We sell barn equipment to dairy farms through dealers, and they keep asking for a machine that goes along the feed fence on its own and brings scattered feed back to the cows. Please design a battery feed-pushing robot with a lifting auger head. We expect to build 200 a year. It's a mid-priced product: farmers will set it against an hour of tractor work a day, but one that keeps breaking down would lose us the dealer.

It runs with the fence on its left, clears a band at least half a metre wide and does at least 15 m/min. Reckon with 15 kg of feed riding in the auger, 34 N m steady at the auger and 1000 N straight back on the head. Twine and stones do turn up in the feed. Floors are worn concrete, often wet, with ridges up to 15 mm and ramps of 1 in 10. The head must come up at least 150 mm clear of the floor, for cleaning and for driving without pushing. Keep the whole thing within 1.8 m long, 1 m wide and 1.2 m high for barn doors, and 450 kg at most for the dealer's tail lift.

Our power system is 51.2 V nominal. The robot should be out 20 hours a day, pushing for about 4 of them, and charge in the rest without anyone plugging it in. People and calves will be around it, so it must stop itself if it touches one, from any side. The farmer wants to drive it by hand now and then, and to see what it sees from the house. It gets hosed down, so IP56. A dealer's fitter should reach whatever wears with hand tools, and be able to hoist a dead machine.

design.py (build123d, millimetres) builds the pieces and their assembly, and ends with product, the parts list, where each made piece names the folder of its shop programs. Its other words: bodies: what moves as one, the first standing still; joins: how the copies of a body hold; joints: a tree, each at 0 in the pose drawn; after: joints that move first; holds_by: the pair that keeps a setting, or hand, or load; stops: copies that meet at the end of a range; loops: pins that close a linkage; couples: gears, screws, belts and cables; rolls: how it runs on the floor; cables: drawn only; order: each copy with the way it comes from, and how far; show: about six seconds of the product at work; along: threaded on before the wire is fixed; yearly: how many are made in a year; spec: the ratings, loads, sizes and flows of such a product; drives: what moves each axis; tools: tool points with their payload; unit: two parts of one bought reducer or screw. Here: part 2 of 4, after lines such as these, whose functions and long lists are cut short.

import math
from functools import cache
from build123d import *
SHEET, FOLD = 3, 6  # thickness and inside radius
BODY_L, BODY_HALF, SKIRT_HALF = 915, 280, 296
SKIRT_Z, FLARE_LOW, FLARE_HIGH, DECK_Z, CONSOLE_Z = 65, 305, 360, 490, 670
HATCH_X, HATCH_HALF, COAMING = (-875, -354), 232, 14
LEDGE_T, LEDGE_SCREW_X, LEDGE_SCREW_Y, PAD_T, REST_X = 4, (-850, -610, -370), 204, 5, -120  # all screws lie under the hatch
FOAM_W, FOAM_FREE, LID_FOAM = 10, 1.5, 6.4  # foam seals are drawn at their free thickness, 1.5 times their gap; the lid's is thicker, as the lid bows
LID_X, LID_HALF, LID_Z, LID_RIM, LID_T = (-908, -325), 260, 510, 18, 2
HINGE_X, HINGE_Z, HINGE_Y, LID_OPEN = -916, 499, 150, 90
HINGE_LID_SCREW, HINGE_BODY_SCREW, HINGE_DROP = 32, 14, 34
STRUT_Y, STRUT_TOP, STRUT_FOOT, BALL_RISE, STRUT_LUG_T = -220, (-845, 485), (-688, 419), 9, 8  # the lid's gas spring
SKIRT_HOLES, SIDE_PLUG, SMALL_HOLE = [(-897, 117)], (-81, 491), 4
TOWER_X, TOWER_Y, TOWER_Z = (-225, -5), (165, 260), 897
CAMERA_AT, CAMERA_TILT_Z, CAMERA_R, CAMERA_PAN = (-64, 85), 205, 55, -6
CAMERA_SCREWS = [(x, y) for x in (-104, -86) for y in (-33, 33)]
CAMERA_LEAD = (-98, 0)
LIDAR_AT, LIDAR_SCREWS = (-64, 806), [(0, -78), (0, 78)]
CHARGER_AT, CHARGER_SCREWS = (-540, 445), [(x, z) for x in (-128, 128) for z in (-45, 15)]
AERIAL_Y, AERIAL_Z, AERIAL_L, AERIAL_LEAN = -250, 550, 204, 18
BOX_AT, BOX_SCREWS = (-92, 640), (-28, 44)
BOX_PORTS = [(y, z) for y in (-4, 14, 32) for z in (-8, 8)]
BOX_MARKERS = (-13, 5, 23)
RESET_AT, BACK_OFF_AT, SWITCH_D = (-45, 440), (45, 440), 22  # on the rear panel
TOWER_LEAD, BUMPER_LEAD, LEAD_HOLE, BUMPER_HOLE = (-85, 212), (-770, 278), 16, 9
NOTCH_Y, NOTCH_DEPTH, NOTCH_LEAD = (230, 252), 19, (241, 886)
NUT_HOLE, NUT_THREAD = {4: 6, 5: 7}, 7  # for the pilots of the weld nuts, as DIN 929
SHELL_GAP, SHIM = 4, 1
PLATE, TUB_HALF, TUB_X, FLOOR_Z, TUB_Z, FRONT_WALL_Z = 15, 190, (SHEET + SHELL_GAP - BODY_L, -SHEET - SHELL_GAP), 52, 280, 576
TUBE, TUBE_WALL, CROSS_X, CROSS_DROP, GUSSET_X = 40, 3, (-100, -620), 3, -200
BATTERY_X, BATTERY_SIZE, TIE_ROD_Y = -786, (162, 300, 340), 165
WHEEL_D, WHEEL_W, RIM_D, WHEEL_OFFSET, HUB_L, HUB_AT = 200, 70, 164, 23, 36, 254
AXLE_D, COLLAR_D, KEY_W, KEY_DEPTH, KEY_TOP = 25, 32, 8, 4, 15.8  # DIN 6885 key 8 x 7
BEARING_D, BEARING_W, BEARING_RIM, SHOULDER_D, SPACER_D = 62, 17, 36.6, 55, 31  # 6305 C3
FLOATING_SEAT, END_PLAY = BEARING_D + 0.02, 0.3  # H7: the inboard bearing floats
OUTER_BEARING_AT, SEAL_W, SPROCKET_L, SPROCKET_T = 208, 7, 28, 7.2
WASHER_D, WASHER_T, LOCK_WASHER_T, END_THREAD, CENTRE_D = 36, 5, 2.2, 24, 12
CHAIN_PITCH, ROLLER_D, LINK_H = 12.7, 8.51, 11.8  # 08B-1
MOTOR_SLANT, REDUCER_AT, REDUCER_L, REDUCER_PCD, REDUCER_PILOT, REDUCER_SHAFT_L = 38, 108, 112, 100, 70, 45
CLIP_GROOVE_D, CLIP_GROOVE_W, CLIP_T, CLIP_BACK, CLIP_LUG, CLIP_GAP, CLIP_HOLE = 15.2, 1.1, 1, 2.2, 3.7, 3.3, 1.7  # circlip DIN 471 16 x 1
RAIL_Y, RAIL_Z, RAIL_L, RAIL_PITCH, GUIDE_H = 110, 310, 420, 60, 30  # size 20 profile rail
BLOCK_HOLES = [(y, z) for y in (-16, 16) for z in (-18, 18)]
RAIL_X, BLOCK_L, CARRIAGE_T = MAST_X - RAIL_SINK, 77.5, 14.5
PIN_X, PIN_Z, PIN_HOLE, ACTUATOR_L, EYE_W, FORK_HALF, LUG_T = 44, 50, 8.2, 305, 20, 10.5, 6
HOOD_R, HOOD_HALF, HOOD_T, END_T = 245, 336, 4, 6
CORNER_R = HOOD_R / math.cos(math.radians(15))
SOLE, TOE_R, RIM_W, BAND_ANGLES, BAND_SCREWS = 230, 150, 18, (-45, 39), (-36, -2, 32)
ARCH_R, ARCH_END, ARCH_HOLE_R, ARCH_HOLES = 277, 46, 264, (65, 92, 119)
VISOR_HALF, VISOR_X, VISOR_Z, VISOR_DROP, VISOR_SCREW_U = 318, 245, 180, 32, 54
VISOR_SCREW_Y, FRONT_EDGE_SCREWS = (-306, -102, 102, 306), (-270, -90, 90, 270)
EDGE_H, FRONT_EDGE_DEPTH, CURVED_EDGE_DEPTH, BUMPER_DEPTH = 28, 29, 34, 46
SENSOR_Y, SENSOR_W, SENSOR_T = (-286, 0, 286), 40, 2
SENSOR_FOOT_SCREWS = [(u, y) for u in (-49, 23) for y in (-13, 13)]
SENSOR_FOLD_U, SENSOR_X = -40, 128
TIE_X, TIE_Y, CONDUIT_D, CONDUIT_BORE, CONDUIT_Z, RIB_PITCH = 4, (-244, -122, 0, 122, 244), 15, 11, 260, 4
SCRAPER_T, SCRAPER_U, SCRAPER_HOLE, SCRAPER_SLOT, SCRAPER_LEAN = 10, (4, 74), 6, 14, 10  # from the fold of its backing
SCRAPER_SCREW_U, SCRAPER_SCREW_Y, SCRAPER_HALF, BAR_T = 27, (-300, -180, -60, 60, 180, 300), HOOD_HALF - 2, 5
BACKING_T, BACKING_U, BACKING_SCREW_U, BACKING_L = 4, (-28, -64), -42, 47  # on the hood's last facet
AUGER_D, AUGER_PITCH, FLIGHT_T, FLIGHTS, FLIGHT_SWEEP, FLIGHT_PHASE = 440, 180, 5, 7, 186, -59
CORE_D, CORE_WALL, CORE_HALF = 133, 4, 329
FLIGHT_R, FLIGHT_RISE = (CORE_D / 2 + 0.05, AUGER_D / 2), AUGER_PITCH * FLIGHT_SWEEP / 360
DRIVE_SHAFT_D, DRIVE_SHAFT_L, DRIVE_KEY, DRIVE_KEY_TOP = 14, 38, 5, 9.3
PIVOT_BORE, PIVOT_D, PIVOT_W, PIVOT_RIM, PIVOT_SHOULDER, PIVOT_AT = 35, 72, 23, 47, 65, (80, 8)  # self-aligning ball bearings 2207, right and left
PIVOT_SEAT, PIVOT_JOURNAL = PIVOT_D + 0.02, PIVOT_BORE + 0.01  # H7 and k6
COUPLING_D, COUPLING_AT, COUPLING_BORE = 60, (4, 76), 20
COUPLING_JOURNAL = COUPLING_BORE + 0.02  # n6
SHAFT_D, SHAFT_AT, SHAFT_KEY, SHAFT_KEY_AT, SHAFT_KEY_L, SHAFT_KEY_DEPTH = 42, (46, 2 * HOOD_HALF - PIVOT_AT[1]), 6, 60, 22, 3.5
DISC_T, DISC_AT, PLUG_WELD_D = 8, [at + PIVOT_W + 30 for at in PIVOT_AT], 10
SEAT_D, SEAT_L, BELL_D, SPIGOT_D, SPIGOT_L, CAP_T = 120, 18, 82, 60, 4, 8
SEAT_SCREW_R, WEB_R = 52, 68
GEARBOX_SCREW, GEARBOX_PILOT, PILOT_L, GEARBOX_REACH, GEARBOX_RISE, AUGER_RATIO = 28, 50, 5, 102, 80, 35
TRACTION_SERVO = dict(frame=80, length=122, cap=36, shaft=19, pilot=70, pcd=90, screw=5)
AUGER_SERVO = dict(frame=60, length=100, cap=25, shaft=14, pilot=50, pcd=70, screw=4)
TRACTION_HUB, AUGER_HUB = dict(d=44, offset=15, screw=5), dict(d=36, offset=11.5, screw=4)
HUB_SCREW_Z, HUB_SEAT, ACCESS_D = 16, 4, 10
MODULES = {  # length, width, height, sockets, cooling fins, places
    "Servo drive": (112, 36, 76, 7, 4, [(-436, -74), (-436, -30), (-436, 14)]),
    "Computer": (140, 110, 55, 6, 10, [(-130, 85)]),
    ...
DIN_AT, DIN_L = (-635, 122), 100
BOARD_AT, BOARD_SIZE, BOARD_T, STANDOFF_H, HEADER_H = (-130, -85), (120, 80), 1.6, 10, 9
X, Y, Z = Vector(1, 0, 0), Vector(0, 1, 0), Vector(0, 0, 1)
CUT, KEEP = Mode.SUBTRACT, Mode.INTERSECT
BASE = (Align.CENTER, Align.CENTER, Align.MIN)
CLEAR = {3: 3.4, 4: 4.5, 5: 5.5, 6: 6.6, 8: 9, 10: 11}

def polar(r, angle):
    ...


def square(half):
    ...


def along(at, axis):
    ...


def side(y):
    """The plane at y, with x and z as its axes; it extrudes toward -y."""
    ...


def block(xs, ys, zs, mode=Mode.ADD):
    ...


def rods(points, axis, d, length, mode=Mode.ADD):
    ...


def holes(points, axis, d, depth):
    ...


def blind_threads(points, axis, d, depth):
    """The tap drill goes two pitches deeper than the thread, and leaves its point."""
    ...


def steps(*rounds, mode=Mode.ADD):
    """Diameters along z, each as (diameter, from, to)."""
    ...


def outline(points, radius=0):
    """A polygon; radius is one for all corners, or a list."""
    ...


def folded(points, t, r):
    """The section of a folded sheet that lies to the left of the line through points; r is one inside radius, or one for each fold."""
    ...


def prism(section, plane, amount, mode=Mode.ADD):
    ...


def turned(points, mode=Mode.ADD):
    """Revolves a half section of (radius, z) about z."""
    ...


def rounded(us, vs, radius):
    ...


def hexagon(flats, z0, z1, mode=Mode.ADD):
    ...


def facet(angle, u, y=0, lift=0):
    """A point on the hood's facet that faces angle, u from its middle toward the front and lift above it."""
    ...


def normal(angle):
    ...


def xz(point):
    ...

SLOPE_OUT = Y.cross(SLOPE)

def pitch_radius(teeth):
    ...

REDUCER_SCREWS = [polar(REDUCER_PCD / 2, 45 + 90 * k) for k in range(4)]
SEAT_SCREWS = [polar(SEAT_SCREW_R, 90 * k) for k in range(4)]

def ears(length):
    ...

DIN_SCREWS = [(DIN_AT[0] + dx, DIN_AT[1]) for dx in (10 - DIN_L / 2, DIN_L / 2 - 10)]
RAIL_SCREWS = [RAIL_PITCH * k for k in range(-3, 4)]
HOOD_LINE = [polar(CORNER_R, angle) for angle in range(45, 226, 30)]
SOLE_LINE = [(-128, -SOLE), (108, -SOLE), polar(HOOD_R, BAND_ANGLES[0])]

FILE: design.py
def make_hood():
    with BuildPart() as hood:
        prism(folded(HOOD_LINE, HOOD_T, FOLD), side(HOOD_HALF), 2 * HOOD_HALF)
        front = [facet(60, VISOR_SCREW_U, y) for y in VISOR_SCREW_Y] + [facet(60, u, y + dy) for y in SENSOR_Y for u, dy in SENSOR_FOOT_SCREWS]
        holes(front, -normal(60), 5, HOOD_T)
        holes([facet(90, TIE_X, y) for y in TIE_Y], -Z, 4, HOOD_T)
        holes([facet(210, BACKING_SCREW_U, y) for y in SCRAPER_SCREW_Y], -normal(210), 5, HOOD_T)
    return hood.part


def make_right_plate():
    with BuildPart() as plate:
        with BuildSketch(side(END_T)) as shape:
            with BuildLine():
                Polyline(polar(HOOD_R, BAND_ANGLES[1] + 2), *HOOD_LINE, *SOLE_LINE)
                ThreePointArc(SOLE_LINE[-1], (HOOD_R, 0), polar(HOOD_R, BAND_ANGLES[1] + 2))
            make_face()
            fillet(shape.vertices().sort_by_distance((*SOLE_LINE[1], 0))[0], TOE_R + SHEET)
        extrude(amount=END_T)
        holes([(0, 0, 0)], Y, SPIGOT_D + 0.3, END_T)
        holes([(x, 0, z) for x, z in square(GEARBOX_SCREW)], Y, CLEAR[5], END_T)
        holes([(x, 0, z) for x, z in SEAT_SCREWS], Y, CLEAR[8], END_T)
    return plate.part


def make_left_plate():
    """An arch with a web that carries the bearing; feed leaves below it. Its heel is a skid, level with the right plate's sole."""
    heel = [(-205, -SOLE), (-165, -SOLE), (-135, -205)]
    with BuildPart() as plate:
        with BuildSketch(side(END_T)) as shape:
            with BuildLine():
                ThreePointArc(polar(ARCH_R, ARCH_END), polar(ARCH_R, 110), polar(ARCH_R, 165))
                Polyline(polar(ARCH_R, 165), polar(CORNER_R + 6, 195), *heel, polar(HOOD_R - 30, 222), polar(HOOD_R - 70, 180), polar(WEB_R, 235))
                ThreePointArc(polar(WEB_R, 235), polar(WEB_R, 290), polar(WEB_R, 345))
                Polyline(polar(WEB_R, 345), polar(HOOD_R - 40, 48), polar(CORNER_R, ARCH_END - 1.5), polar(ARCH_R, ARCH_END))
            make_face()
            fillet(shape.vertices().sort_by_distance((*polar(ARCH_R, ARCH_END), 0))[0], 14)
            for corner in heel:
                fillet(shape.vertices().sort_by_distance((*corner, 0))[0], 12)
            with Locations(*[polar(ARCH_HOLE_R, angle) for angle in ARCH_HOLES]):
                Circle(3.5, mode=CUT)
        extrude(amount=END_T)
        holes([(0, 0, 0)], Y, BELL_D + 0.3, END_T)
        holes([(x, 0, z) for x, z in SEAT_SCREWS], Y, 6, END_T)
    return plate.part


def make_plate_rim():
    end = Vector(*SOLE_LINE[2]) + (Vector(*SOLE_LINE[1]) - Vector(*SOLE_LINE[2])).normalized()
    with BuildPart() as rim:
        prism(folded([*HOOD_LINE[3:], *SOLE_LINE[:2], (end.X, end.Y)], SHEET, [FOLD] * 4 + [TOE_R]), side(RIM_W), RIM_W)
    return rim.part


def make_edge_band():
    with BuildPart() as band:
        section = Plane.XY.rotated((0, -BAND_ANGLES[0], 0)) * rounded((HOOD_R, HOOD_R + SHEET), (0, RIM_W + END_T), 0)
        revolve(section, Axis((0, 0, 0), -Y), BAND_ANGLES[1] - BAND_ANGLES[0])
        for angle in BAND_SCREWS:
            holes([facet(angle, 0, RIM_W / 2, -1)], normal(angle), CLEAR[5], SHEET + 2)
    return band.part


def make_visor():
    start, under = facet(60, 40), VISOR_Z - SHEET
    fold = start.X + (start.Z - under) / math.tan(math.radians(30))
    with BuildPart() as visor:
        prism(folded([xz(start), (fold, under), (VISOR_X - SHEET, under), (VISOR_X - SHEET, VISOR_Z - VISOR_DROP)], SHEET, SHEET), side(VISOR_HALF), 2 * VISOR_HALF)
        holes([facet(60, VISOR_SCREW_U, y) for y in VISOR_SCREW_Y], normal(60), CLEAR[5], SHEET)
        holes([(VISOR_X, y, FRONT_EDGE_Z - 3) for y in FRONT_EDGE_SCREWS], -X, CLEAR[5], SHEET)
    return visor.part


FRONT_EDGE_Z = VISOR_Z - 2 - EDGE_H / 2
SENSOR_TOP = facet(60, SENSOR_FOLD_U).Z


def make_sensor_bracket():
    heel = facet(60, (SENSOR_X - facet(60, 0).X) / math.cos(math.radians(30)))
    line = [xz(facet(60, -58)), xz(facet(60, SENSOR_FOLD_U)), (SENSOR_X, SENSOR_TOP), xz(heel), xz(facet(60, 32))]
    with BuildPart() as bracket:
        prism(folded(line, SENSOR_T, SENSOR_T), side(SENSOR_W / 2), SENSOR_W)
        holes([facet(60, u, y) for u, y in SENSOR_FOOT_SCREWS], normal(60), CLEAR[5], SENSOR_T)
        holes([(SENSOR_X - 9, y, SENSOR_TOP) for y in (-12.7, 12.7)], Z, CLEAR[3], SENSOR_T)
        prism(rounded((-10, 10), (SENSOR_TOP - 13.5, SENSOR_TOP - 7.5), 1), Plane.YZ.offset(SENSOR_X), SENSOR_T, CUT)
    return bracket.part


BACKING_FOLD, BLADE_WAY = facet(210, BACKING_U[1]), normal(270 - SCRAPER_LEAN)
BLADE_FACE = normal(-SCRAPER_LEAN)


def make_scraper_backing():
    """Feed presses the blade against it; it trails, and ends 27 above the blade's lip."""
    line = [xz(BACKING_FOLD + BLADE_WAY * BACKING_L), xz(BACKING_FOLD), xz(facet(210, BACKING_U[0]))]
    with BuildPart() as backing:
        prism(folded(line, BACKING_T, BACKING_T), side(SCRAPER_HALF), 2 * SCRAPER_HALF)
        holes([facet(210, BACKING_SCREW_U, y) for y in SCRAPER_SCREW_Y], normal(210), CLEAR[5], BACKING_T)
        holes([BACKING_FOLD + BLADE_WAY * SCRAPER_SCREW_U + Y * y for y in SCRAPER_SCREW_Y], -BLADE_FACE, CLEAR[5], BACKING_T)
    return backing.part


def scraper_strip(span, t, opening):
    with BuildPart() as strip:
        with BuildSketch():
            add(rounded(span, (-SCRAPER_HALF, SCRAPER_HALF), 2))
            with Locations(*[(SCRAPER_SCREW_U, y) for y in SCRAPER_SCREW_Y]):
                add(opening, mode=CUT)
        extrude(amount=t)
    return strip.part


def make_scraper():
    """Its slots let it down by 14 as it wears."""
    return scraper_strip(SCRAPER_U, SCRAPER_T, Pos(-SCRAPER_SLOT / 2, 0) * SlotCenterToCenter(SCRAPER_SLOT, SCRAPER_HOLE))


def make_scraper_bar():
    return scraper_strip((SCRAPER_SCREW_U - 12, SCRAPER_SCREW_U + 12), BAR_T, Circle(5 / 2))


def make_auger_bearing_housing():
    """A bell round the coupling. The gearbox's pilot and the bearing's seat are bored in one chucking; its spigot enters the right plate."""
    r, bell, spigot, pilot, seat, stop = SEAT_D / 2, BELL_D / 2, SPIGOT_D / 2, GEARBOX_PILOT / 2 + 0.01, PIVOT_SEAT / 2, PIVOT_SHOULDER / 2
    end = PIVOT_AT[0] + PIVOT_W + 1
    with BuildPart() as housing:
        turned([(pilot + 0.3, -SPIGOT_L), (spigot - 0.5, -SPIGOT_L), (spigot, 0.5 - SPIGOT_L), (spigot, 0), (r - 0.5, 0), (r, 0.5), (r, SEAT_L), (bell, SEAT_L),
                (bell, end - 0.5), (bell - 0.5, end), (seat + 0.5, end), (seat, end - 0.5), (seat, PIVOT_AT[0]), (stop, PIVOT_AT[0]), (stop, 2), (pilot, 2), (pilot, 0.3 - SPIGOT_L)])
        blind_threads([(x, y, 0) for x, y in square(GEARBOX_SCREW)], Z, 5, 12)
        holes([(x, y, 0) for x, y in SEAT_SCREWS], Z, 8, SEAT_L)
    return housing.part


TAIL_AT = (-END_T - SHIM - CAP_T, -END_T - SHIM, PIVOT_AT[1] - END_PLAY, PIVOT_AT[1] + PIVOT_W + 1)  # back, flange face, shoulder and nose


def make_tail_housing():
    """It goes in through the left plate and over the bearing, once the auger is in the hood."""
    (back, face, shoulder, nose), r, bell, seat, stop = TAIL_AT, SEAT_D / 2, BELL_D / 2, PIVOT_SEAT / 2, PIVOT_SHOULDER / 2
    with BuildPart() as housing:
        turned([(stop + 0.5, back), (r - 0.5, back), (r, back + 0.5), (r, face), (bell, face), (bell, nose - 1), (bell - 1, nose), (seat + 1, nose), (seat, nose - 1),
                (seat, shoulder), (stop, shoulder), (stop, back + 0.5)])
        holes([(x, y, back) for x, y in SEAT_SCREWS], Z, CLEAR[6], CAP_T)
    return housing.part


def make_bearing_shim():
    """Under the tail housing's flange; chosen to suit the welded hood, it sets the auger's end play."""
    with BuildPart() as shim:
        with BuildSketch():
            Circle(SEAT_D / 2)
            Circle(BELL_D / 2 + 0.2, mode=CUT)
            with Locations(*SEAT_SCREWS):
                Circle(CLEAR[6] / 2, mode=CUT)
        extrude(amount=SHIM)
    return shim.part


def make_auger_shaft():
    """It runs right through the core tube, so both journals are on one bar."""
    (a, b), r, journal, tip, step = SHAFT_AT, SHAFT_D / 2, PIVOT_JOURNAL / 2, COUPLING_JOURNAL / 2, COUPLING_AT[1]
    right, left = PIVOT_AT[0] + PIVOT_W, b - PIVOT_W
    with BuildPart() as shaft:
        turned([(0, a), (tip - 1, a), (tip, a + 1), (tip, step), (journal - 1, step), (journal, step + 1), (journal, right), (r, right),
                (r, left), (journal, left), (journal, b - 1), (journal - 1, b), (0, b)])
        with BuildSketch(Plane.YZ.offset(COUPLING_BORE / 2 - SHAFT_KEY_DEPTH)):
            with Locations((0, SHAFT_KEY_AT)):
                SlotOverall(SHAFT_KEY_L, SHAFT_KEY, rotation=90)
        extrude(amount=SHAFT_KEY_DEPTH, mode=CUT)
    return shaft.part


def make_auger_disc():
    """Welded to the shaft, and to the core tube through the tube's holes; it is cut to suit each batch of tube."""
    with BuildPart() as disc:
        steps((CORE_D - 2 * CORE_WALL - 0.3, 0, DISC_T))
        steps((SHAFT_D + 0.3, 0, DISC_T), mode=CUT)
    return disc.part


PLUG_WELDS = [(Vector(*polar(1, FLIGHT_PHASE + 360 * (z / AUGER_PITCH) + FLIGHT_SWEEP * FLIGHTS / 2 + 60 + 120 * k)), z)  # clear of the flights
              for z in (HOOD_HALF - DISC_AT[0] - DISC_T / 2, DISC_AT[1] + DISC_T / 2 - HOOD_HALF) for k in range(3)]


def make_core_tube():
    with BuildPart() as tube:
        with BuildSketch():
            Circle(CORE_D / 2)
            Circle(CORE_D / 2 - CORE_WALL, mode=CUT)
        extrude(amount=CORE_HALF, both=True)
        for out, z in PLUG_WELDS:
            holes([Z * z], out, PLUG_WELD_D, CORE_D)
    return tube.part


def flight_face(inner, outer, sign):
    """Points of one face of the flight in a plane through the axis: it is thicker along the axis where it is steeper."""
    radii = [inner + (outer - inner) * (k / 6) ** 2 for k in range(7)]
    return [(r, sign * FLIGHT_T / 2 * math.hypot(1, AUGER_PITCH / (2 * math.pi * r))) for r in radii]


def make_flight():
    """One pressed sector, right-handed. The auger is straightened on its journals after welding."""
    top, under = (flight_face(*FLIGHT_R, sign) for sign in (1, -1))
    with BuildPart() as flight:
        with BuildLine() as path:
            Helix(AUGER_PITCH, FLIGHT_RISE, AUGER_D / 4)
        with BuildSketch(Plane.XZ):
            with BuildLine():
                Spline(*top)
                Line(top[-1], under[-1])
                Spline(*under)
                Line(under[0], top[0])
            make_face()
        sweep(path=path.line, is_frenet=True)
        block((0, AUGER_D), (-1, 0.18), (-2 * FLIGHT_T, 2 * FLIGHT_T), CUT)  # root gap of the butt weld
    return flight.part


# ---------------------------------------------------------------- standard parts
@cache
def cap_screw(d, length):
    head, key = {3: (5.5, 2.5), 4: (7, 3), 5: (8.5, 4), 6: (10, 5), 8: (13, 6), 10: (16, 8)}[d]
    with BuildPart() as screw:
        turned([(0, -length), (d / 2 - 0.4, -length), (d / 2, 0.4 - length), (d / 2, 0), (head / 2, 0), (head / 2, 0.9 * d), (head / 2 - 0.1 * d, d), (0, d)])
        hexagon(key, 0.45 * d, d, CUT)
    return screw.part


@cache
def hex_bolt(d, length):
    flats, high = {10: (16, 6.4)}[d]
    with BuildPart() as bolt:
        turned([(0, -length), (d / 2 - 0.6, -length), (d / 2, 0.6 - length), (d / 2, 0), (0, 0)])
        hexagon(flats, 0, high)
    return bolt.part


@cache
def button_screw(d, length):
    r, high = 0.95 * d, 0.55 * d
    with BuildPart() as screw:
        turned([(0, -length), (d / 2, -length), (d / 2, 0), (r, 0), (r, 0.15 * high), (0.8 * r, 0.65 * high), (0.45 * r, high), (0, high)])
        hexagon(0.63 * d, 0.3 * high, high, CUT)
    return screw.part


@cache
def sleeve(outer, bore, length):
    with BuildPart() as piece:
        steps((outer, 0, length))
        if bore:
            steps((bore, 0, length), mode=CUT)
    return piece.part


@cache
def nut(d, flats, high):
    with BuildPart() as piece:
        hexagon(flats, 0, high)
        steps((d, 0, high), mode=CUT)
    return piece.part


@cache
def lock_nut(d, flats, high, top):
    with BuildPart() as piece:
        add(nut(d, flats, high))
        turned([(d / 2, high), (0.47 * flats, high), (0.4 * flats, top), (d / 2, top)])
    return piece.part


@cache
def weld_nut(d):
    """Its end is closed, so that no water follows the screw."""
    with BuildPart() as piece:
        steps((NUT_HOLE[d] - 0.2, -0.9, 0), (2 * d + 1, 0, NUT_THREAD + 3))
        steps((d, -0.9, NUT_THREAD), mode=CUT)
    return piece.part


@cache
def make_lock_washer():
    with BuildPart() as washer:
        add(sleeve(18.1, 11.1, LOCK_WASHER_T))
        block((0, 10), (-0.25, 0.25), (0, LOCK_WASHER_T), CUT)
    return washer.part


@cache
def make_circlip():
    r, across = CLIP_GROOVE_D / 2, CLIP_GAP / 2 + CLIP_HOLE
    with BuildPart() as clip:
        with BuildSketch():
            with Locations((0, 0.2 * CLIP_BACK)):
                Circle(r + 0.8 * CLIP_BACK)  # it thins toward its lugs
            Rectangle(2 * (across + CLIP_HOLE), r + CLIP_LUG, align=(Align.CENTER, Align.MAX))
            Circle(r + CLIP_LUG, mode=KEEP)
            Circle(r, mode=CUT)
            Rectangle(CLIP_GAP, 2 * r, align=(Align.CENTER, Align.MAX), mode=CUT)
            with Locations(*[(x, -r - CLIP_LUG / 3) for x in (-across, across)]):
                Circle(CLIP_HOLE / 2, mode=CUT)
        extrude(amount=CLIP_T)
    return clip.part


@cache
def stud(d, length):
    with BuildPart() as piece:
        steps((d, -length, 0))
    return piece.part


@cache
def key(length, width=KEY_W, high=7):
    with BuildPart() as piece:
        with BuildSketch():
            SlotOverall(length, width)
        extrude(amount=high)
        chamfer(piece.edges().filter_by(Axis.Z, reverse=True), 0.3)
    return piece.part


@cache
def make_standoff():
    with BuildPart() as post:
        hexagon(5.5, 0, STANDOFF_H)
        steps((3, -6, 0))
        steps((3, STANDOFF_H - 7, STANDOFF_H), mode=CUT)
    return post.part


@cache
def bearing_rings(bore, rim, outer, width):
    """Inner and outer ring. The balls are drawn as a rib of the inner ring that runs in the outer ring's race."""
    balls = (rim + outer) / 2 + 4
    with BuildPart() as inner:
        steps((rim, 0, width), (balls, width / 4, 3 * width / 4))
        steps((bore, 0, width), mode=CUT)
    with BuildPart() as race:
        steps((outer, 0, width))
        steps((rim + 0.1, 0, width), (balls + 0.1, width / 4 - 0.05, 3 * width / 4 + 0.05), mode=CUT)
    return inner.part, race.part


@cache
def make_shaft_seal():
    with BuildPart() as seal:
        turned([(BEARING_D / 2, 0), (BEARING_D / 2, SEAL_W), (COLLAR_D / 2 + 1, SEAL_W), (COLLAR_D / 2, 2.5), (COLLAR_D / 2, 1.5), (COLLAR_D / 2 + 2.5, 1.5),
                (COLLAR_D / 2 + 3, SEAL_W - 1.5), (BEARING_D / 2 - 1.5, SEAL_W - 1.5), (BEARING_D / 2 - 1.5, 0)])
    return seal.part


@cache
def sprocket(teeth, outside, bore, hub, key_w, key_top):
    """Teeth about z = 0 and the hub toward +z; a gap and the keyway point along +x."""
    p, seat, flank, t = pitch_radius(teeth), 0.505 * ROLLER_D, 0.12 * ROLLER_D * (teeth + 2), math.radians(70 - 45 / teeth)
    end, centre = (p - seat * math.cos(t), seat * math.sin(t)), Vector(p - (seat + flank) * math.cos(t), (seat + flank) * math.sin(t))
    r, root, half, bevel = outside / 2 + 0.3, (outside - CHAIN_PITCH) / 2, SPROCKET_T / 2, 0.13 * CHAIN_PITCH
    tip = polar(r, math.degrees(math.atan2(centre.Y, centre.X) - math.acos((centre.length ** 2 + r ** 2 - flank ** 2) / (2 * centre.length * r))))
    on = centre + (Vector(end) + Vector(tip) - 2 * centre).normalized() * flank
    with BuildSketch() as gap:
        with BuildLine():
            ThreePointArc(end, (p - seat, 0), (end[0], -end[1]))
            for s in (1, -1):
                ThreePointArc((end[0], s * end[1]), (on.X, s * on.Y), (tip[0], s * tip[1]))
            Polyline((tip[0], -tip[1]), (r + 1, -tip[1]), (r + 1, tip[1]), tip)
        make_face()
    with BuildPart() as wheel:
        turned([(bore / 2, -half), (root, -half), (outside / 2, bevel - half), (outside / 2, half - bevel), (root, half), (hub / 2, half),
                (hub / 2, SPROCKET_L - half), (bore / 2, SPROCKET_L - half)])
        with BuildSketch(Plane.XY.offset(-half)):
            with PolarLocations(0, teeth):
                add(gap.sketch)
        extrude(amount=SPROCKET_T, mode=CUT)
        block((0, key_top), (-key_w / 2, key_w / 2), (-SPROCKET_L, SPROCKET_L), CUT)
        for axis in (X, Y):  # set screws, one on the key
            holes([(0, 0, SPROCKET_L / 2)], axis, 6, hub)
    return wheel.part


def chain(pins, outer):
    with BuildPart() as link:
        for z in (-7.25, 5.7) if outer else (-5.65, 3.9):
            with BuildSketch(Plane.XY.offset(z)):
                SlotCenterToCenter(CHAIN_PITCH, LINK_H)
            extrude(amount=1.55 if outer else 1.75)
        for d, length in [(4.45, 17)] if outer else [(4.45, 17), (ROLLER_D, 11.3)]:  # pins and rollers
            rods([(x, 0, -length / 2) for x in (-CHAIN_PITCH / 2, CHAIN_PITCH / 2)], Z, d + 0.1 * outer, length, CUT if outer else Mode.ADD)
    places = [Location((p + q) / 2, (0, 0, math.degrees(math.atan2(q.Y - p.Y, q.X - p.X)))) for p, q in zip(pins, pins[1:] + pins[:1])]
    return Part(Compound([solid.moved(place) for place in places[outer::2] for solid in link.part.solids()]).wrapped)


@cache
def make_wheel_centre():
    a, b, r = WHEEL_OFFSET - WHEEL_W / 2, WHEEL_OFFSET + WHEEL_W / 2, RIM_D / 2
    with BuildPart() as centre:
        turned([(AXLE_D / 2, -HUB_L / 2), (25, -HUB_L / 2), (27, -5), (r - 8, -5), (r - 6, a), (r, a), (r, b), (r - 4, b), (r - 6, b - 14),
                (r - 10, b - 18), (r - 12, 9), (r - 16, 5), (27, 5), (25, HUB_L / 2), (AXLE_D / 2, HUB_L / 2)])
        block((0, KEY_TOP), (-KEY_W / 2, KEY_W / 2), (-HUB_L, HUB_L), CUT)
    return centre.part


@cache
def make_tyre():
    a, b, r = WHEEL_OFFSET - WHEEL_W / 2, WHEEL_OFFSET + WHEEL_W / 2, WHEEL_D / 2
    with BuildPart() as tyre:
        revolve(Plane.XZ * outline([(RIM_D / 2, a), (r, a + 4), (r, b - 4), (RIM_D / 2, b)], [0, 6, 6, 0]), Axis.Z)
        for z, start in ((a, 6), (WHEEL_OFFSET + 3, 16)):  # block tread
            with BuildSketch(Plane.XY.offset(z)):
                with PolarLocations(r, 18, start):
                    Rectangle(10, 6)
            extrude(amount=WHEEL_W / 2 - 3, mode=CUT)
    return tyre.part


# ---------------------------------------------------------------- servos and reducers; shafts point along +z
def servo_screws(servo):
    return [polar(servo["pcd"] / 2, 45 + 90 * k) for k in range(4)]


def servo_section(frame, pcd):
    with BuildSketch() as section:
        RectangleRounded(frame, frame, 3)
        with PolarLocations(pcd / 2 + 2, 4, 45):
            Circle(frame / 7.5, mode=CUT)
    return section.sketch


def rotor_rounds(frame, length, shaft, play=0.0):
    return [(shaft + play, -length + 4 - play, 3), (frame / 2 + 10 * play, -length + 16 - play, -16 + play)]


@cache
def servo_body(frame, length, cap, shaft, pilot, pcd, screw):
    with BuildPart() as body:
        with BuildSketch():
            RectangleRounded(frame, frame, 5)
        extrude(amount=-7)
        prism(servo_section(frame, pcd), Plane.XY.offset(-length), length - 7)
        with BuildSketch(Plane.XY.offset(-length)):  # flutes of the drawn case
            with PolarLocations(frame / 2, 4):
                with Locations((0, -frame / 4), (0, frame / 4)):
                    Rectangle(1.2, 2)
        extrude(amount=length - 7, mode=CUT)
        steps((pilot, 0, 3))
        steps(*rotor_rounds(frame, length, shaft, 0.1), mode=CUT)
        holes([(*polar(pcd / 2, 45 + 90 * k), 0) for k in range(4)], -Z, CLEAR[screw], 7)
    return body.part


@cache
def servo_cap(frame, length, cap, shaft, pilot, pcd, screw):
    """Encoder cover, with the sockets for both leads on its -x side."""
    top = -length - cap
    with BuildPart() as cover:
        prism(servo_section(frame, pcd), Plane.XY.offset(top), cap)
        chamfer(cover.edges().group_by(Axis.Z)[0], 1.2)
        steps((frame - 14, top - 1, top))
        block((-frame / 2 - 9, -frame / 2 + 12), (-16, 16), (top - 2, -length - 4))
        corners = [(*polar(frame / 2 - 3.5, 45 + 90 * k), top + 3) for k in range(4)]
        holes(corners, -Z, 6, 3)
        rods(corners, -Z, 4.6, 2.6)  # heads of the cover's screws
        holes([Vector(p) - Z for p in corners], -Z, 2.2, 2)
    return cover.part


@cache
def servo_rotor(frame, length, cap, shaft, pilot, pcd, screw):
    with BuildPart() as rotor:
        steps(*rotor_rounds(frame, length, shaft), (shaft, 3, 30))
    return rotor.part


TRACTION_HUB_AT = Pos(0, 0, -REDUCER_L) * Rot(0, 0, 180)
AUGER_HUB_AT = Plane((0, -GEARBOX_REACH, GEARBOX_RISE), x_dir=-Y, z_dir=-Z).location


def clamp_cuts(shaft, d, offset, screw):
    """Bore, slit and screw hole of a reducer's clamp hub, from the servo's flange."""
    with BuildPart() as cuts:
        steps((shaft, 0, 31))
        block((0, d), (-0.75, 0.75), (0, 31))
        rods([(offset, 0, HUB_SCREW_Z)], Y, screw, d)
        rods([(offset, 0, HUB_SCREW_Z)], -Y, CLEAR[screw], d)
        rods([(offset, -HUB_SEAT, HUB_SCREW_Z)], -Y, 1.8 * screw, d)
    return cuts.part


def reducer_rounds(play=0.0):
    """Of the output and of the input."""
    return ([(20 + play, -20, 3), (56 + play, -44 - play, -20 + play)],
            [(12 + play, -70, -26), (48 + play, -76 - play, -70 + play), (TRACTION_HUB["d"] + play, 6 - REDUCER_L - play, -76)])

@cache
def make_reducer_housing():
    with BuildPart() as housing:
        prism(rounded((-45, 45), (-45, 45), 6), Plane.XY.offset(-14), 14)
        steps((REDUCER_PILOT, 0, 3), (86, 32 - REDUCER_L, -14))
        prism(rounded((-40, 40), (-40, 40), 5), Plane.XY.offset(-REDUCER_L), 32)
        steps(*sum(reducer_rounds(0.1), []), (TRACTION_SERVO["pilot"] + 0.05, -REDUCER_L, 6 - REDUCER_L), mode=CUT)
        holes([(x, y, 0) for x, y in REDUCER_SCREWS], -Z, 6, 14)
        holes([(x, y, -REDUCER_L) for x, y in servo_screws(TRACTION_SERVO)], Z, 5, 14)
        holes([(-TRACTION_HUB["offset"], 0, HUB_SCREW_Z - REDUCER_L)], Y, ACCESS_D, 40)
    return housing.part


@cache
def make_reducer_output():
    tip = REDUCER_SHAFT_L
    with BuildPart() as shaft:
        steps(*reducer_rounds()[0], (20, 3, tip))
        steps((12.4, -44, -25), mode=CUT)  # the sun wheel runs here
        block((0, 12.5), (-3, 3), (tip - 30, tip - 2))  # its key
    return shaft.part


@cache
def make_reducer_input():
    with BuildPart() as hub:
        steps(*reducer_rounds()[1])
        add(TRACTION_HUB_AT * clamp_cuts(TRACTION_SERVO["shaft"], **TRACTION_HUB), mode=CUT)
    return hub.part


# The right-angle gearbox has its origin on its output face; the output points along +y and the input up.
def gearbox_output(play=0.0, mode=Mode.ADD):
    rods([(0, PILOT_L, 0)], -Y, DRIVE_SHAFT_D + play, GEARBOX_REACH + PILOT_L - 2 + play, mode)
    rods([(0, -25 + play, 0)], -Y, 40 + play, 28 + 2 * play, mode)


def gearbox_input(play=0.0, mode=Mode.ADD):
    rods([(0, -GEARBOX_REACH, 8 - 10 * play)], Z, 12 + play, 30, mode)
    rods([(0, -GEARBOX_REACH, 30 - play)], Z, 42 + play, 6 + 2 * play, mode)
    rods([(0, -GEARBOX_REACH, 36)], Z, AUGER_HUB["d"] + play, GEARBOX_RISE - 41, mode)


def make_gearbox_flange():
    with BuildPart() as flange:
        prism(rounded((-35, 35), (-35, 35), 6), side(0), 10)
        rods([(0, 0, 0)], Y, GEARBOX_PILOT, PILOT_L)
        rods([(0, -10, 0)], -Y, 62, 9)
        holes([(x, 0, z) for x, z in square(GEARBOX_SCREW)], -Y, CLEAR[5], 10)
        gearbox_output(0.1, CUT)
    return flange.part


def make_gearbox_ring():
    with BuildPart() as gear:
        rods([(0, -19, 0)], -Y, 63, 41)
        chamfer(gear.edges().filter_by(GeomType.CIRCLE), 0.8)
        gearbox_output(0.1, CUT)
    return gear.part


def make_gearbox_elbow():
    back, front = -GEARBOX_REACH - 31, -GEARBOX_REACH + 31
    with BuildPart() as elbow:
        prism(outline([(front, -31), (front, GEARBOX_RISE), (back, GEARBOX_RISE), (back, 24), (front - 12, -31)]), Plane.YZ.offset(-31), 62)
        chamfer(elbow.edges().filter_by(Axis.Z), 5)
        with BuildSketch(Plane.XY.offset(GEARBOX_RISE - 30)):  # seam under the motor adapter
            with Locations((0, -GEARBOX_REACH)):
                Rectangle(64, 64)
                Rectangle(61, 61, mode=CUT)
        extrude(amount=0.8, mode=CUT)
        rods([(0, -60, 0)], -Y, 62, 14)
        gearbox_output(0.1, CUT)
        gearbox_input(0.1, CUT)
        holes([(0, -GEARBOX_REACH, GEARBOX_RISE)], -Z, AUGER_SERVO["pilot"] + 0.05, 5)
        holes([(x, y - GEARBOX_REACH, GEARBOX_RISE) for x, y in servo_screws(AUGER_SERVO)], -Z, 4, 12)
        holes([(0, -GEARBOX_REACH - AUGER_HUB["offset"], GEARBOX_RISE - HUB_SCREW_Z)], X, ACCESS_D, 31)
    return elbow.part


def make_gearbox_output():
    with BuildPart() as shaft:
        gearbox_output()
        rods([(0, PILOT_L, 0)], Y, DRIVE_SHAFT_D - 0.02, DRIVE_SHAFT_L - PILOT_L)
        block((0, DRIVE_KEY_TOP - 0.3), (DRIVE_SHAFT_L - 27, DRIVE_SHAFT_L - 2), (-DRIVE_KEY / 2, DRIVE_KEY / 2))  # its key
    return shaft.part


def make_gearbox_input():
    with BuildPart() as hub:
        gearbox_input()
        add(AUGER_HUB_AT * clamp_cuts(AUGER_SERVO["shaft"], **AUGER_HUB), mode=CUT)
    return hub.part


def make_coupling():
    """Its toothed sleeve takes 0.4 of offset and 1 degree at each hub; its clutch slips when the auger jams.
    It lies between the auger shaft's shoulder and the end of the gearbox's shaft. One piece."""
    (a, b), gearbox_end, shaft_end = COUPLING_AT, DRIVE_SHAFT_L - END_T + 0.8, SHAFT_AT[0] - 2
    with BuildPart() as coupling:
        steps((COUPLING_D - 12, a, b), (COUPLING_D, a + 6, SHAFT_KEY_AT - 6))
        steps((DRIVE_SHAFT_D, a, gearbox_end), (COUPLING_BORE, shaft_end, b), mode=CUT)
        block((0, DRIVE_KEY_TOP), (-DRIVE_KEY / 2, DRIVE_KEY / 2), (a, gearbox_end), CUT)
        block((0, COUPLING_BORE / 2 + 2.8), (-SHAFT_KEY / 2, SHAFT_KEY / 2), (shaft_end, b), CUT)
    return coupling.part


def make_end_cap():
    with BuildPart() as cap:
        steps((PIVOT_SHOULDER, 0, CAP_T))
        steps((PIVOT_SHOULDER - 4, 2, CAP_T), mode=CUT)
    return cap.part


# ---------------------------------------------------------------- lift units
def rail_section(play=0.0):
    half = [(10, 0), (10, 5), (7.3, 8), (7.3, 11), (10, 14), (10, 17.5)]
    half = [(y + play, z + play * (z > 17)) for y, z in half]
    return outline([(z, y) for y, z in half] + [(z, -y) for y, z in half[::-1]])


@cache
def make_profile_rail():
    with BuildPart() as rail:
        prism(rail_section(), Plane.XY.offset(-RAIL_L / 2), RAIL_L)
        holes([(0, 0, z) for z in RAIL_SCREWS], X, 6, 9)
        holes([(9, 0, z) for z in RAIL_SCREWS], X, 9.5, 9)
    return rail.part


@cache
def make_rail_block():
    with BuildPart() as carriage:
        block((4.6, GUIDE_H), (-22, 22), (-25.25, 25.25))
        block((5, GUIDE_H - 1), (-21.5, 21.5), (-BLOCK_L / 2, BLOCK_L / 2))
        prism(rail_section(0.04), Plane.XY.offset(-40), 80, CUT)
        holes([(GUIDE_H, y, z) for y, z in BLOCK_HOLES], -X, 5, 6)
    return carriage.part


def make_actuator_housing():
    """Its eye is at the origin and its motor toward +y. It stands on that eye and pushes, so the rod is drawn in while the head works."""
    end = 17 - ACTUATOR_L
    with BuildPart() as housing:
        with BuildSketch(Plane.XY.offset(-44)):
            with Locations((0, 19)):
                SlotCenterToCenter(38, 44, rotation=90)
        extrude(amount=30)
        prism(rounded((-10, 10), (-14, 10), [0, 0, 9, 9]), side(EYE_W / 2), EYE_W)
        steps((33, end, -44), (36, end, end + 14))
        rods([(0, 38, -44)], -Z, 34, 58)
        holes([(0, -EYE_W, 0)], Y, PIN_HOLE, 2 * EYE_W)
        steps((EYE_W + 0.2, end, -43), mode=CUT)
    return housing.part


def make_actuator_rod():
    with BuildPart() as rod:
        steps((EYE_W, -ACTUATOR_L - 10, -44))
        chamfer(rod.edges().group_by(Axis.Z)[0], 2)
        holes([(0, -EYE_W, -ACTUATOR_L)], Y, PIN_HOLE, 2 * EYE_W)
    return rod.part


# ---------------------------------------------------------------- electrical units
def sockets(length, count):
    return [length * ((k + 0.5) / count - 0.5) for k in range(count)]


@cache
def module(length, width, height, count, fins):
    """A cased unit with two screw ears and a row of keyed sockets on top."""
    with BuildPart() as case:
        prism(rounded((-length / 2, length / 2), (-width / 2, width / 2), 3), Plane.XY, height)
        prism(rounded((-length / 2 - 13, length / 2 + 13), (-10, 10), 4), Plane.XY, 3)
        holes([(x, 0, 0) for x in ears(length)], Z, CLEAR[4], 3)
        if fins:
            with Locations(*[(0, y, z + height / 2) for y in (-width / 2, width / 2) for z in sockets(height - 8, min(fins, 6))]):
                Box(length, 10, 2.5, mode=CUT)
        with Locations(*[(x, 0, height) for x in sockets(length, count)]):
            Box(12, 14, 6, align=BASE)
    return case.part


def make_isolator():
    with BuildPart() as switch:
        add(module(*MODULES["Isolator"][:5]))
        rods([(0, -19, 50)], Z, 18, 10)
        block((-16, 16), (-23, -15), (58, 72))
    return switch.part


BATTERY_POSTS, BATTERY_GRIP = [(55, -122), (55, 122), (55, 90)], (55, 62, 42)  # both bow handles: place, half span and height


def make_battery():
    length, width, height = BATTERY_SIZE
    with BuildPart() as case:
        Box(length, width, height, align=BASE)
        fillet(case.edges(), 4)
        rods([(x, y, height) for x, y in BATTERY_POSTS], Z, 22, 14)
        x, half, high = BATTERY_GRIP
        for end in (-x, x):
            prism(folded([(-half, height), (-half, height + high), (half, height + high), (half, height)], 8, 12), Plane.YZ.offset(end - 8), 16)
    return case.part


def make_din_rail():
    """EN 60715 top hat, 35 x 7.5."""
    with BuildPart() as rail:
        prism(folded([(-17.5, 6.5), (-13.5, 6.5), (-13.5, 0), (13.5, 0), (13.5, 6.5), (17.5, 6.5)], 1, 0.5), Plane.YZ.offset(-DIN_L / 2), DIN_L)
        holes([(x - DIN_AT[0], 0, 0) for x, y in DIN_SCREWS], Z, CLEAR[4], 1)
    return rail.part


RELAY_H, RELAY_SOCKETS = 100, [(x, y) for x in (-17, 17) for y in sockets(96, 8)]


def make_safety_relay():
    with BuildPart() as relay:
        block((-34, 34), (-48, 48), (3, RELAY_H))
        block((-35, 35), (-17.5, 17.5), (6.5, 7.5), CUT)
        block((-35, 35), (-15.5, 15.5), (3, 6.5), CUT)
        with Locations(*[(x, y, RELAY_H) for x, y in RELAY_SOCKETS]):
            Box(26, 9, 6, align=BASE)
    return relay.part


@cache
def grommet(hole, bore, t):
    with BuildPart() as piece:
        steps((1.1 * hole + 1, -2, 0), (hole, 0, t), (1.1 * hole + 1, t, t + 2))
        steps((bore, -2, t + 2), mode=CUT)
    return piece.part


def make_notch_grommet():
    front, (right, left), low = TOWER_X[1], NOTCH_Y, TOWER_Z - NOTCH_DEPTH
    with BuildPart() as piece:
        block((front - SHEET, front), NOTCH_Y, (low, TOWER_Z))
        for span, top in (((front, front + 1.5), TOWER_Z), ((front - SHEET - 1.5, front - SHEET), TOWER_Z - LEDGE_T)):
            block(span, (right - 1.5, left + 1.5), (low - 1.5, top))
        holes([(front + 2, *NOTCH_LEAD)], -X, 8, 3 * SHEET)
    return piece.part


@cache
def gland(d, flats, high, bore):
    with BuildPart() as body:
        hexagon(flats, 0, 6)
        steps((d, -9, 10))
        hexagon(flats, 10, high - 7)
        turned([(0, high - 7), (flats / 2, high - 7), (flats / 2 - 1, high - 3), (flats / 2 - 3.5, high), (0, high)])
        steps((bore, -9, high), mode=CUT)
    return body.part


def make_stop_body():
    with BuildPart() as body:
        steps((20, 0, 8), (16, -12, 0), (13, -34, -12))
    return body.part


def make_stop_head():
    with BuildPart() as head:
        revolve(Plane.XZ * outline([(0, 8), (9, 8), (11, 15), (14.5, 17), (14.5, 26), (0, 28)], [0, 0, 0, 1, 3, 0]), Axis.Z)
    return head.part


def make_reset_button():
    with BuildPart() as button:
        steps((SWITCH_D + 6, 0, 3), (SWITCH_D - 5, 3, 4), (SWITCH_D, -14, 0), (SWITCH_D - 4, -24, -14))  # with its plunger
    return button.part


def make_back_off_switch():
    with BuildPart() as switch:
        steps((SWITCH_D + 6, 0, 3), (SWITCH_D - 4, 3, 8), (SWITCH_D, -14, 0), (SWITCH_D - 4, -24, -14))  # with its barrel
        block((-4, 4), (-1, 1), (2, 8), CUT)
    return switch.part


def make_side_plug():
    with BuildPart() as plug:
        steps((SMALL_HOLE + 2, 0, 0.8), (SMALL_HOLE + 0.8, -SHEET - 2, 0))
    return plug.part


def make_lamp_base():
    with BuildPart() as base:
        steps((54, 0, 24), (22, -14, 0))
    return base.part


def make_lamp_dome():
    with BuildPart() as dome:
        steps((54, 24, 31))
        with Locations((0, 0, 31)):
            Sphere(27, arc_size1=0, align=BASE)
    return dome.part


def make_aerial():
    """Its stud stands square on the slope, along z; the whip is hinged up from there."""
    lean = math.degrees(math.acos(SLOPE_OUT.Z)) + AERIAL_LEAN
    with BuildPart() as aerial:
        steps((13, 0, 18), (8, -10, 0))
        with Locations((0, 0, 19)):
            Sphere(7.5)
        whip = outline([(0, 0), (6.3, 0), (6.3, 0.42 * AERIAL_L), (3.6, 0.68 * AERIAL_L), (3, AERIAL_L), (0, AERIAL_L)], [0, 0, 0, 0, 2, 0])
        add(revolve(Plane.XZ * whip, Axis.Z, mode=Mode.PRIVATE).moved(Location((0, 0, 19), (0, lean, 0))))
    return aerial.part


def make_sensor_box():
    with BuildPart() as box:
        prism(rounded((-50, 50), (-16, 16), 3), Plane.YZ, 18)
        chamfer(box.edges().group_by(Axis.X)[-1], 1)
        holes([(0, y, 0) for y in BOX_SCREWS], X, CLEAR[4], 18)
        holes([(13, y, 0) for y in BOX_SCREWS], X, 7.6, 5)
        holes([(18, y, z) for y, z in BOX_PORTS], -X, 8, 8)
        with Locations(*[(18, y, z) for y in BOX_MARKERS for z in (-8, 8)]):  # pockets of the marker plates
            Box(2, 5, 12, mode=CUT)
    return box.part


@cache
def make_marker():
    with BuildPart() as marker:
        Box(1.6, 5, 12)
    return marker.part


@cache
def make_plug_nut():
    with BuildPart() as piece:
        steps((8, -6, 0), (11, 0, 12))
    return piece.part


@cache
def make_plug_grip():
    with BuildPart() as piece:
        turned([(0, 12), (5, 12), (5.5, 14), (5.5, 28), (3, 38), (0, 38)])
    return piece.part


POWER_PLUG_L, ENCODER_PLUG_L, PLUG_NUT_L = 96, 104, 17


def make_power_connector():
    half = [(0, 0), (9, 0), (11.5, 4), (11.5, 20), (10, 20), (10, 24), (13, 24), (13, POWER_PLUG_L / 2 - 1)]
    with BuildPart() as plug:
        turned([*half, (11.5, POWER_PLUG_L / 2), *((r, POWER_PLUG_L - z) for r, z in half[::-1])])
        with BuildSketch(Plane.XY.offset(27)):
            with PolarLocations(13, 10):
                Rectangle(2, 2.5)
        extrude(amount=42, mode=CUT)
    return plug.part


def make_encoder_connector():
    return sleeve(17, 0, ENCODER_PLUG_L)


@cache
def make_connector_nut():
    with BuildPart() as piece:
        hexagon(20, 0, PLUG_NUT_L)
        turned([(0, 0), (9.5, 0), (11, 2), (11, PLUG_NUT_L - 2), (9.5, PLUG_NUT_L), (0, PLUG_NUT_L)], KEEP)
        steps((17, 0, PLUG_NUT_L), mode=CUT)
    return piece.part


def make_lidar():
    with BuildPart() as lidar:
        prism(rounded((-54, 54), (-70, 70), 8), side(26), 26)
        prism(rounded((-58, 58), (-85, 85), 8), side(3), 3)
        prism(rounded((-40, 30), (-10, 40), 6), side(26), 1.5, CUT)  # window
        holes([(x, 0, z) for x, z in LIDAR_SCREWS], Y, CLEAR[4], 3)
    return lidar.part


def make_charge_receiver():
    with BuildPart() as pad:
        prism(rounded((-118, 118), (-70, 70), 10), side(30), 30)
        prism(rounded((-138, 138), (-58, 28), 6), side(4), 4)
        holes([(x, 0, z) for x, z in CHARGER_SCREWS], Y, CLEAR[5], 4)
        holes([(0, 0, 0)], Y, LEAD_HOLE + 6, 3)  # room for the grommet
    return pad.part


def edge_section(depth):
    """A pressure-sensitive rubber nose on its carrier rail; x points away from the seat."""
    h, rail = EDGE_H / 2, depth - 20
    half = [(0, h), (rail - 0.6, h), (rail - 0.6, h - 1.5), (rail + 0.6, h - 1.5), (rail + 0.6, h), (depth, h)]
    return outline(half + [(x, -z) for x, z in half[::-1]], [0, 0, 0, 0, 0, 10, 10, 0, 0, 0, 0, 0])


def end_cap(depth):
    return rounded((0, depth + 1), (-EDGE_H / 2 - 1, EDGE_H / 2 + 1), [0, 10, 10, 0])


@cache
def safety_edge(length, depth, screws, drop):
    with BuildPart() as edge:
        prism(edge_section(depth), side(length / 2), length)
        for y in (length / 2, 22 - length / 2):
            prism(end_cap(depth), side(y), 22)
        holes([(0, y, -drop) for y in screws], X, 5, 10)
    return edge.part


CURVED_EDGE_Y = 12


def make_curved_edge():
    (start, end), cap = BAND_ANGLES, end_cap(CURVED_EDGE_DEPTH)
    with BuildPart() as edge:
        for section, a, b in ((edge_section(CURVED_EDGE_DEPTH), start, end), (cap, start, start + 4), (cap, end - 4, end)):
            revolve(Plane.XY.rotated((0, -a, 0)) * Pos(HOOD_R + SHEET, CURVED_EDGE_Y) * section, Axis((0, 0, 0), -Y), b - a)
        for angle in BAND_SCREWS:
            holes([facet(angle, 0, RIM_W / 2, SHEET - 1)], normal(angle), 5, 11)
    return edge.part


@cache
def make_sensor():
    with BuildPart() as sensor:
        prism(rounded((-14, 0), (-14, 0), [0, 0, SENSOR_T + 0.5, 0]), side(16), 32)
        block((-1, 0), (-9, 9), (-13, -8), CUT)
        holes([(-9, y, 0) for y in (-12.7, 12.7)], -Z, 3, 9)
    return sensor.part


# ---- Corrugated conduit over the hood, about the auger's axis
RIGHT_TEE, MIDDLE_TEE, SENSOR_TEE, EDGE_TEE = (-42, -294, CONDUIT_Z), (TIE_X, -54, CONDUIT_Z), (82, -327, 249), (200, -368, 196)
CONDUIT_RUNS = [
    [(-208, -170, 155), (-190, -235, 182), (-165, -295, 207), (-135, -330, 229), (-105, -337, 248), (-75, -316, 258), RIGHT_TEE, (-10, -275, CONDUIT_Z), *[(TIE_X, TIE_Y[0] + y, CONDUIT_Z) for y in (-12, -4, 8)],
     *[(TIE_X, y, CONDUIT_Z) for y in range(-210, 211, 30)], *[(TIE_X, TIE_Y[-1] + y, CONDUIT_Z) for y in (-16, -4)], (16, 268, CONDUIT_Z), (44, 270, 258), (76, 254, 254), (100, 249, 238), (110, 262.5, 230)],
    [MIDDLE_TEE, (38, -70, 258), (74, -76, 254), (96, -56, 241), (108, -22, 231)],
    [RIGHT_TEE, (-8, -323, 259), (38, -335, 257), SENSOR_TEE, (106, -346, 232), (135, -362, 215), (168, -366, 202), EDGE_TEE, (236, -356, 188), (263, -327, 167)],
    [SENSOR_TEE, (96, -322, 240), (107, -312, 233)],
]


@cache
def conduit_path(k):
    return Edge.make_spline([Vector(*p) for p in CONDUIT_RUNS[k]])


def hose(path, diameters, step):
    count = round(path.length / step)
    planes = [Plane(path @ (k / count), x_dir=Z.cross(path % (k / count)), z_dir=path % (k / count)) for k in range(count + 1)]
    return Solid.make_loft([Wire.make_circle(diameters[k % len(diameters)] / 2, plane) for k, plane in enumerate(planes)], ruled=True)


def make_conduit():
    paths = [conduit_path(k) for k in range(len(CONDUIT_RUNS))]
    with BuildPart() as conduit:
        with Locations(RIGHT_TEE, MIDDLE_TEE, SENSOR_TEE, EDGE_TEE):  # taped branches
            Sphere(11)
        for path in paths:
            add(hose(path, (CONDUIT_D, CONDUIT_D - 2.6), RIB_PITCH / 2))
        for path in paths:
            add(hose(path, (CONDUIT_BORE,), 3 * RIB_PITCH), mode=CUT)
    return conduit.part


@cache
def make_tie_mount():
    high = CONDUIT_Z - HOOD_R - CONDUIT_D / 2 - 0.1
    with BuildPart() as saddle:
        block((-7.4, 7.4), (-11, 11), (0, high))
        block((-8, 8), (-2.5, 2.5), (4.2, high), CUT)
        steps((8.2, 2, high), mode=CUT)
        steps((CLEAR[4], 0, 2), mode=CUT)
        with Locations((0, -7, high - 2.6)):  # slot for the tie
            Box(16, 5.2, 1.6, mode=CUT)
    return saddle.part


@cache
def make_cable_tie():
    r, z, low = CONDUIT_D / 2 + 0.05, CONDUIT_Z - HOOD_R, CONDUIT_Z - HOOD_R - CONDUIT_D / 2 - 3.3
    with BuildPart() as tie:
        for grow, mode in ((1, Mode.ADD), (0, CUT)):
            with BuildSketch(side(-4.6)):
                with Locations((0, z)):
                    Circle(r + grow)
                    Rectangle(2 * (r + grow), z - low - 1 + grow, align=(Align.CENTER, Align.MAX))
            extrude(amount=4.8, mode=mode)
        block((-10, -4), (-10.5, -3.5), (z + r - 0.8, z + r + 4))
    return tie.part


# ---- Pan-tilt camera, about the point of the shelf under its pan axis
CAMERA_RIM = 152


def make_camera_base():
    with BuildPart() as base:
        revolve(Plane.XZ * outline([(0, 55), (58, 55), (61.5, CAMERA_RIM - 10), (64, CAMERA_RIM), (0, CAMERA_RIM)], [0, 9, 0, 1, 0]), Axis.Z)
        prism(rounded((-42, 42), (0, 92), [0, 0, 8, 8]), Plane.YZ.offset(-121), 8)
        prism(rounded((-121, -76), (-42, 42), [0, 6, 6, 0]), Plane.XY, 5)
        prism(rounded((-22, 22), (66, 92), 6), Plane.YZ.offset(-115), 62)
        for hand in (-1, 1):  # aerials
            prism(rounded((-22, -2), (3, 124), 9.5), side(hand * 70 + 3.5), 7)
            rods([(-12, hand * 55, 113)], Y * hand, 13, 13)
        prism(rounded((-38, 38), (9, 62), 4), Plane.YZ.offset(-116), 3, CUT)  # the wall plate has a raised rim
        turned([(57.9, 70), (59.5, 70), (59.5, 70.8), (57.9, 70.8)], CUT)  # seam of the bottom cover
        holes([(x, y, 0) for x, y in CAMERA_SCREWS], Z, CLEAR[4], 5)
        holes([(*CAMERA_LEAD, 0)], Z, LEAD_HOLE + 4, 5)
        holes([(-121, y, z) for y in (-28, 28) for z in (28, 50)], X, 6, 8)
        steps((100.2, CAMERA_RIM - 14, CAMERA_RIM), (108, CAMERA_RIM - 20.1, CAMERA_RIM - 13.9), mode=CUT)
    return base.part


def make_camera_yoke():
    z, r = CAMERA_TILT_Z, CAMERA_R
    with BuildPart() as yoke:
        with BuildSketch(Plane.XZ):
            with BuildLine():
                Polyline((0, z + r), (0, CAMERA_RIM - 20), (53.5, CAMERA_RIM - 20), (53.5, CAMERA_RIM - 14), (50, CAMERA_RIM - 14), (50, CAMERA_RIM + 0.4), (61, CAMERA_RIM + 0.4))
                RadiusArc((61, CAMERA_RIM + 0.4), (r, CAMERA_RIM + 22), 42)
                Line((r, CAMERA_RIM + 22), (r, z))
                RadiusArc((r, z), (0, z + r), -r)
            make_face()
        revolve(axis=Axis.Z)
        holes([(0, -36, z)], Y, 2 * r + 8, 72)
        block((0, 2 * r), (-36, 36), (CAMERA_RIM + 12, z), CUT)
        holes([(0, -44, z)], Y, 14.1, 88)
    return yoke.part


def make_camera_ball():
    with BuildPart() as ball:
        Sphere(CAMERA_R - 0.3)
        block((-60, 47), (-35, 35), (-60, 60), KEEP)
        with BuildSketch(Plane.YZ.offset(30)):
            Ellipse(27, 33)
        extrude(amount=18)
        prism(rounded((-16, 16), (-11, 11), 2), Plane.YZ.offset(44), 5, CUT)  # lens window
        prism(rounded((-10, 10), (19, 27), 3.5), Plane.YZ.offset(46), 3, CUT)  # lamp
        rods([(46, y, 23) for y in (-5, 5)], X, 6, 1.2)
        holes([(49, 0, -26)], -X, 2.5, 3)
        rods([(0, -43.8, 0)], Y, 14, 87.6)
    return ball.part


def make_gamepad():
    with BuildPart() as pad:
        prism(rounded((-16, 26), (-45, 45), 4), Plane.XY.offset(14), 23)
        for hand in (-1, 1):
            rods([(0, hand * 47, 14)], Z, 52, 27)
            prism(rounded((8, 36), (hand * 47 - 13, hand * 47 + 13), 5), Plane.XY, 39)
            for z in (6, 23):  # shoulder keys
                prism(rounded((hand * 47 - 9, hand * 47 + 9), (z, z + 12), 3), Plane.YZ.offset(35), 5)
            heel, root = Vector(-40, hand * 66, 14), Vector(-4, hand * 52, 22)
            with Locations(along(heel, root - heel)):
                Cone(13.6, 17.5, (root - heel).length, align=BASE)
            with Locations(heel):
                Sphere(14)
            rods([(-24, hand * 23, 14)], Z, 36, 26)
            rods([(-24, hand * 23, 40)], Z, 22, 4)
            rods([(-24, hand * 23, 44)], Z, 9, 7)
            rods([(-24, hand * 23, 51)], Z, 21, 5)
        rods([(x, y - 47, 41) for x, y in (polar(13, 90 * k) for k in range(4))], Z, 10, 3)
        with Locations((0, 47, 41)):
            Box(30, 9, 3, align=BASE)
            Box(9, 30, 3, align=BASE)
        with Locations((2, -11, 37), (2, 11, 37), (-8, 0, 37)):
            Box(5, 8, 2, align=BASE)
        rods([(26, y, 31) for y in (10, 20)], X, 4, 1)  # signal lamps
    return pad.part


# ---- Foam seals
def make_shell_seal():
    """Along the side rails and the rear wall; in front it turns in to meet the mast seal."""
    rear, front, half = TUB_X[0] + 2, -SHEET, TUB_HALF + TUBE - 2 * TUBE_WALL
    with BuildPart() as seal:
        block((rear, front), (-half, half), (0, FOAM_FREE * PAD_T))
        block((rear + FOAM_W, TUB_X[1] - FOAM_W), (FOAM_W - half, half - FOAM_W), (0, FOAM_FREE * PAD_T), CUT)
        block((rear + FOAM_W, front), (-TUB_HALF, TUB_HALF), (0, FOAM_FREE * PAD_T), CUT)
    return seal.part


def make_mast_seal():
    top = FRONT_WALL_Z - 2
    with BuildPart() as seal:
        block((0, FOAM_FREE * SHELL_GAP), (-TUB_HALF, TUB_HALF), (TUB_Z, top))
        block((0, FOAM_FREE * SHELL_GAP), (FOAM_W - TUB_HALF, TUB_HALF - FOAM_W), (TUB_Z, top - FOAM_W), CUT)
    return seal.part


def make_lid_seal():
    (rear, front), half = HATCH_X, HATCH_HALF
    with BuildPart() as seal:
        for grow, mode in (((COAMING + FOAM_W) / 2, Mode.ADD), ((COAMING - FOAM_W) / 2, CUT)):
            block((rear - grow, front + grow), (-half - grow, half + grow), (-LID_FOAM, 0), mode)
    return seal.part


# ---- Lid fittings. The gas spring's pieces have their origin in their ball sockets; x runs along the spring and z away from the stud.
def ball_socket():
    steps((13, -2.4, 5.6))
    rods([(0, 0, 0)], X, 8, 16)
    Sphere(4.1, mode=CUT)
    steps((8.2, -4, 0), mode=CUT)  # its wire clip is left out


def make_gas_spring_tube():
    with BuildPart() as tube:
        rods([(16, 0, 0)], X, 15, 130)
        fillet(tube.edges().filter_by(GeomType.CIRCLE), 2)
        holes([(22, 0, 0)], X, 6.2, 124)
        ball_socket()
    return tube.part


def make_gas_spring_rod():
    with BuildPart() as rod:
        rods([(16, 0, 0)], X, 6, 125)
        ball_socket()
    return rod.part


@cache
def make_ball_stud():
    with BuildPart() as piece:
        hexagon(8, 0, 3.2)
        steps((6, -10, 0), (4.3, 0, BALL_RISE))
        with Locations((0, 0, BALL_RISE)):
            Sphere(4)
    return piece.part


@cache
def make_hinge_base():
    wall = -BODY_L - HINGE_X
    stop = [tuple(Vector(5, z).rotate(Axis.Z, LID_OPEN))[:2] for z in (0, 11)]  # the open leaf lies on this face
    with BuildPart() as base:
        block((wall - 3, wall), (-24, 24), (-HINGE_DROP - 9, -6))
        for y in (24, -12.2):
            prism(outline([(wall - 3, -14), (wall, -14), (wall, 0), *stop]), side(y), 11.8)
            rods([(0, y, 0)], -Y, 9.6, 11.8)
        rods([(0, -24, 0)], Y, 5, 48)
        holes([(wall, y, -HINGE_DROP) for y in (-HINGE_BODY_SCREW, HINGE_BODY_SCREW)], -X, CLEAR[5], 3)
    return base.part


@cache
def make_hinge_leaf():
    wall = LID_X[0] - HINGE_X
    with BuildPart() as leaf:
        block((wall - 3, wall), (-40, 40), (-7, 7))
        block((0, wall), (-12, 12), (-4, 4))
        rods([(0, -12, 0)], Y, 9.6, 24)
        holes([(0, -12, 0)], Y, 5.05, 24)
        holes([(wall, y, 0) for y in (-HINGE_LID_SCREW, HINGE_LID_SCREW)], -X, CLEAR[4], 3)
    return leaf.part


TONGUE_Z = DECK_Z - SHEET - LID_Z


def make_latch_housing():
    with BuildPart() as housing:
        steps((28, 0, 4), (19, TONGUE_Z + 0.3, 0))
        steps((10.1, TONGUE_Z, 4), (16.2, -4.1, 4), mode=CUT)
    return housing.part


def make_latch_spindle():
    with BuildPart() as spindle:
        steps((16, -4, 3), (10, TONGUE_Z, -4))
        block((-3.5, 3.5), (-3.5, 3.5), (TONGUE_Z - 3.8, TONGUE_Z))
        steps((16, 3, 8))
        prism(rounded((-32, 32), (6, 26), 8), side(4), 8)  # wing handle
        steps((4, TONGUE_Z - 4, TONGUE_Z + 8), mode=CUT)
    return spindle.part
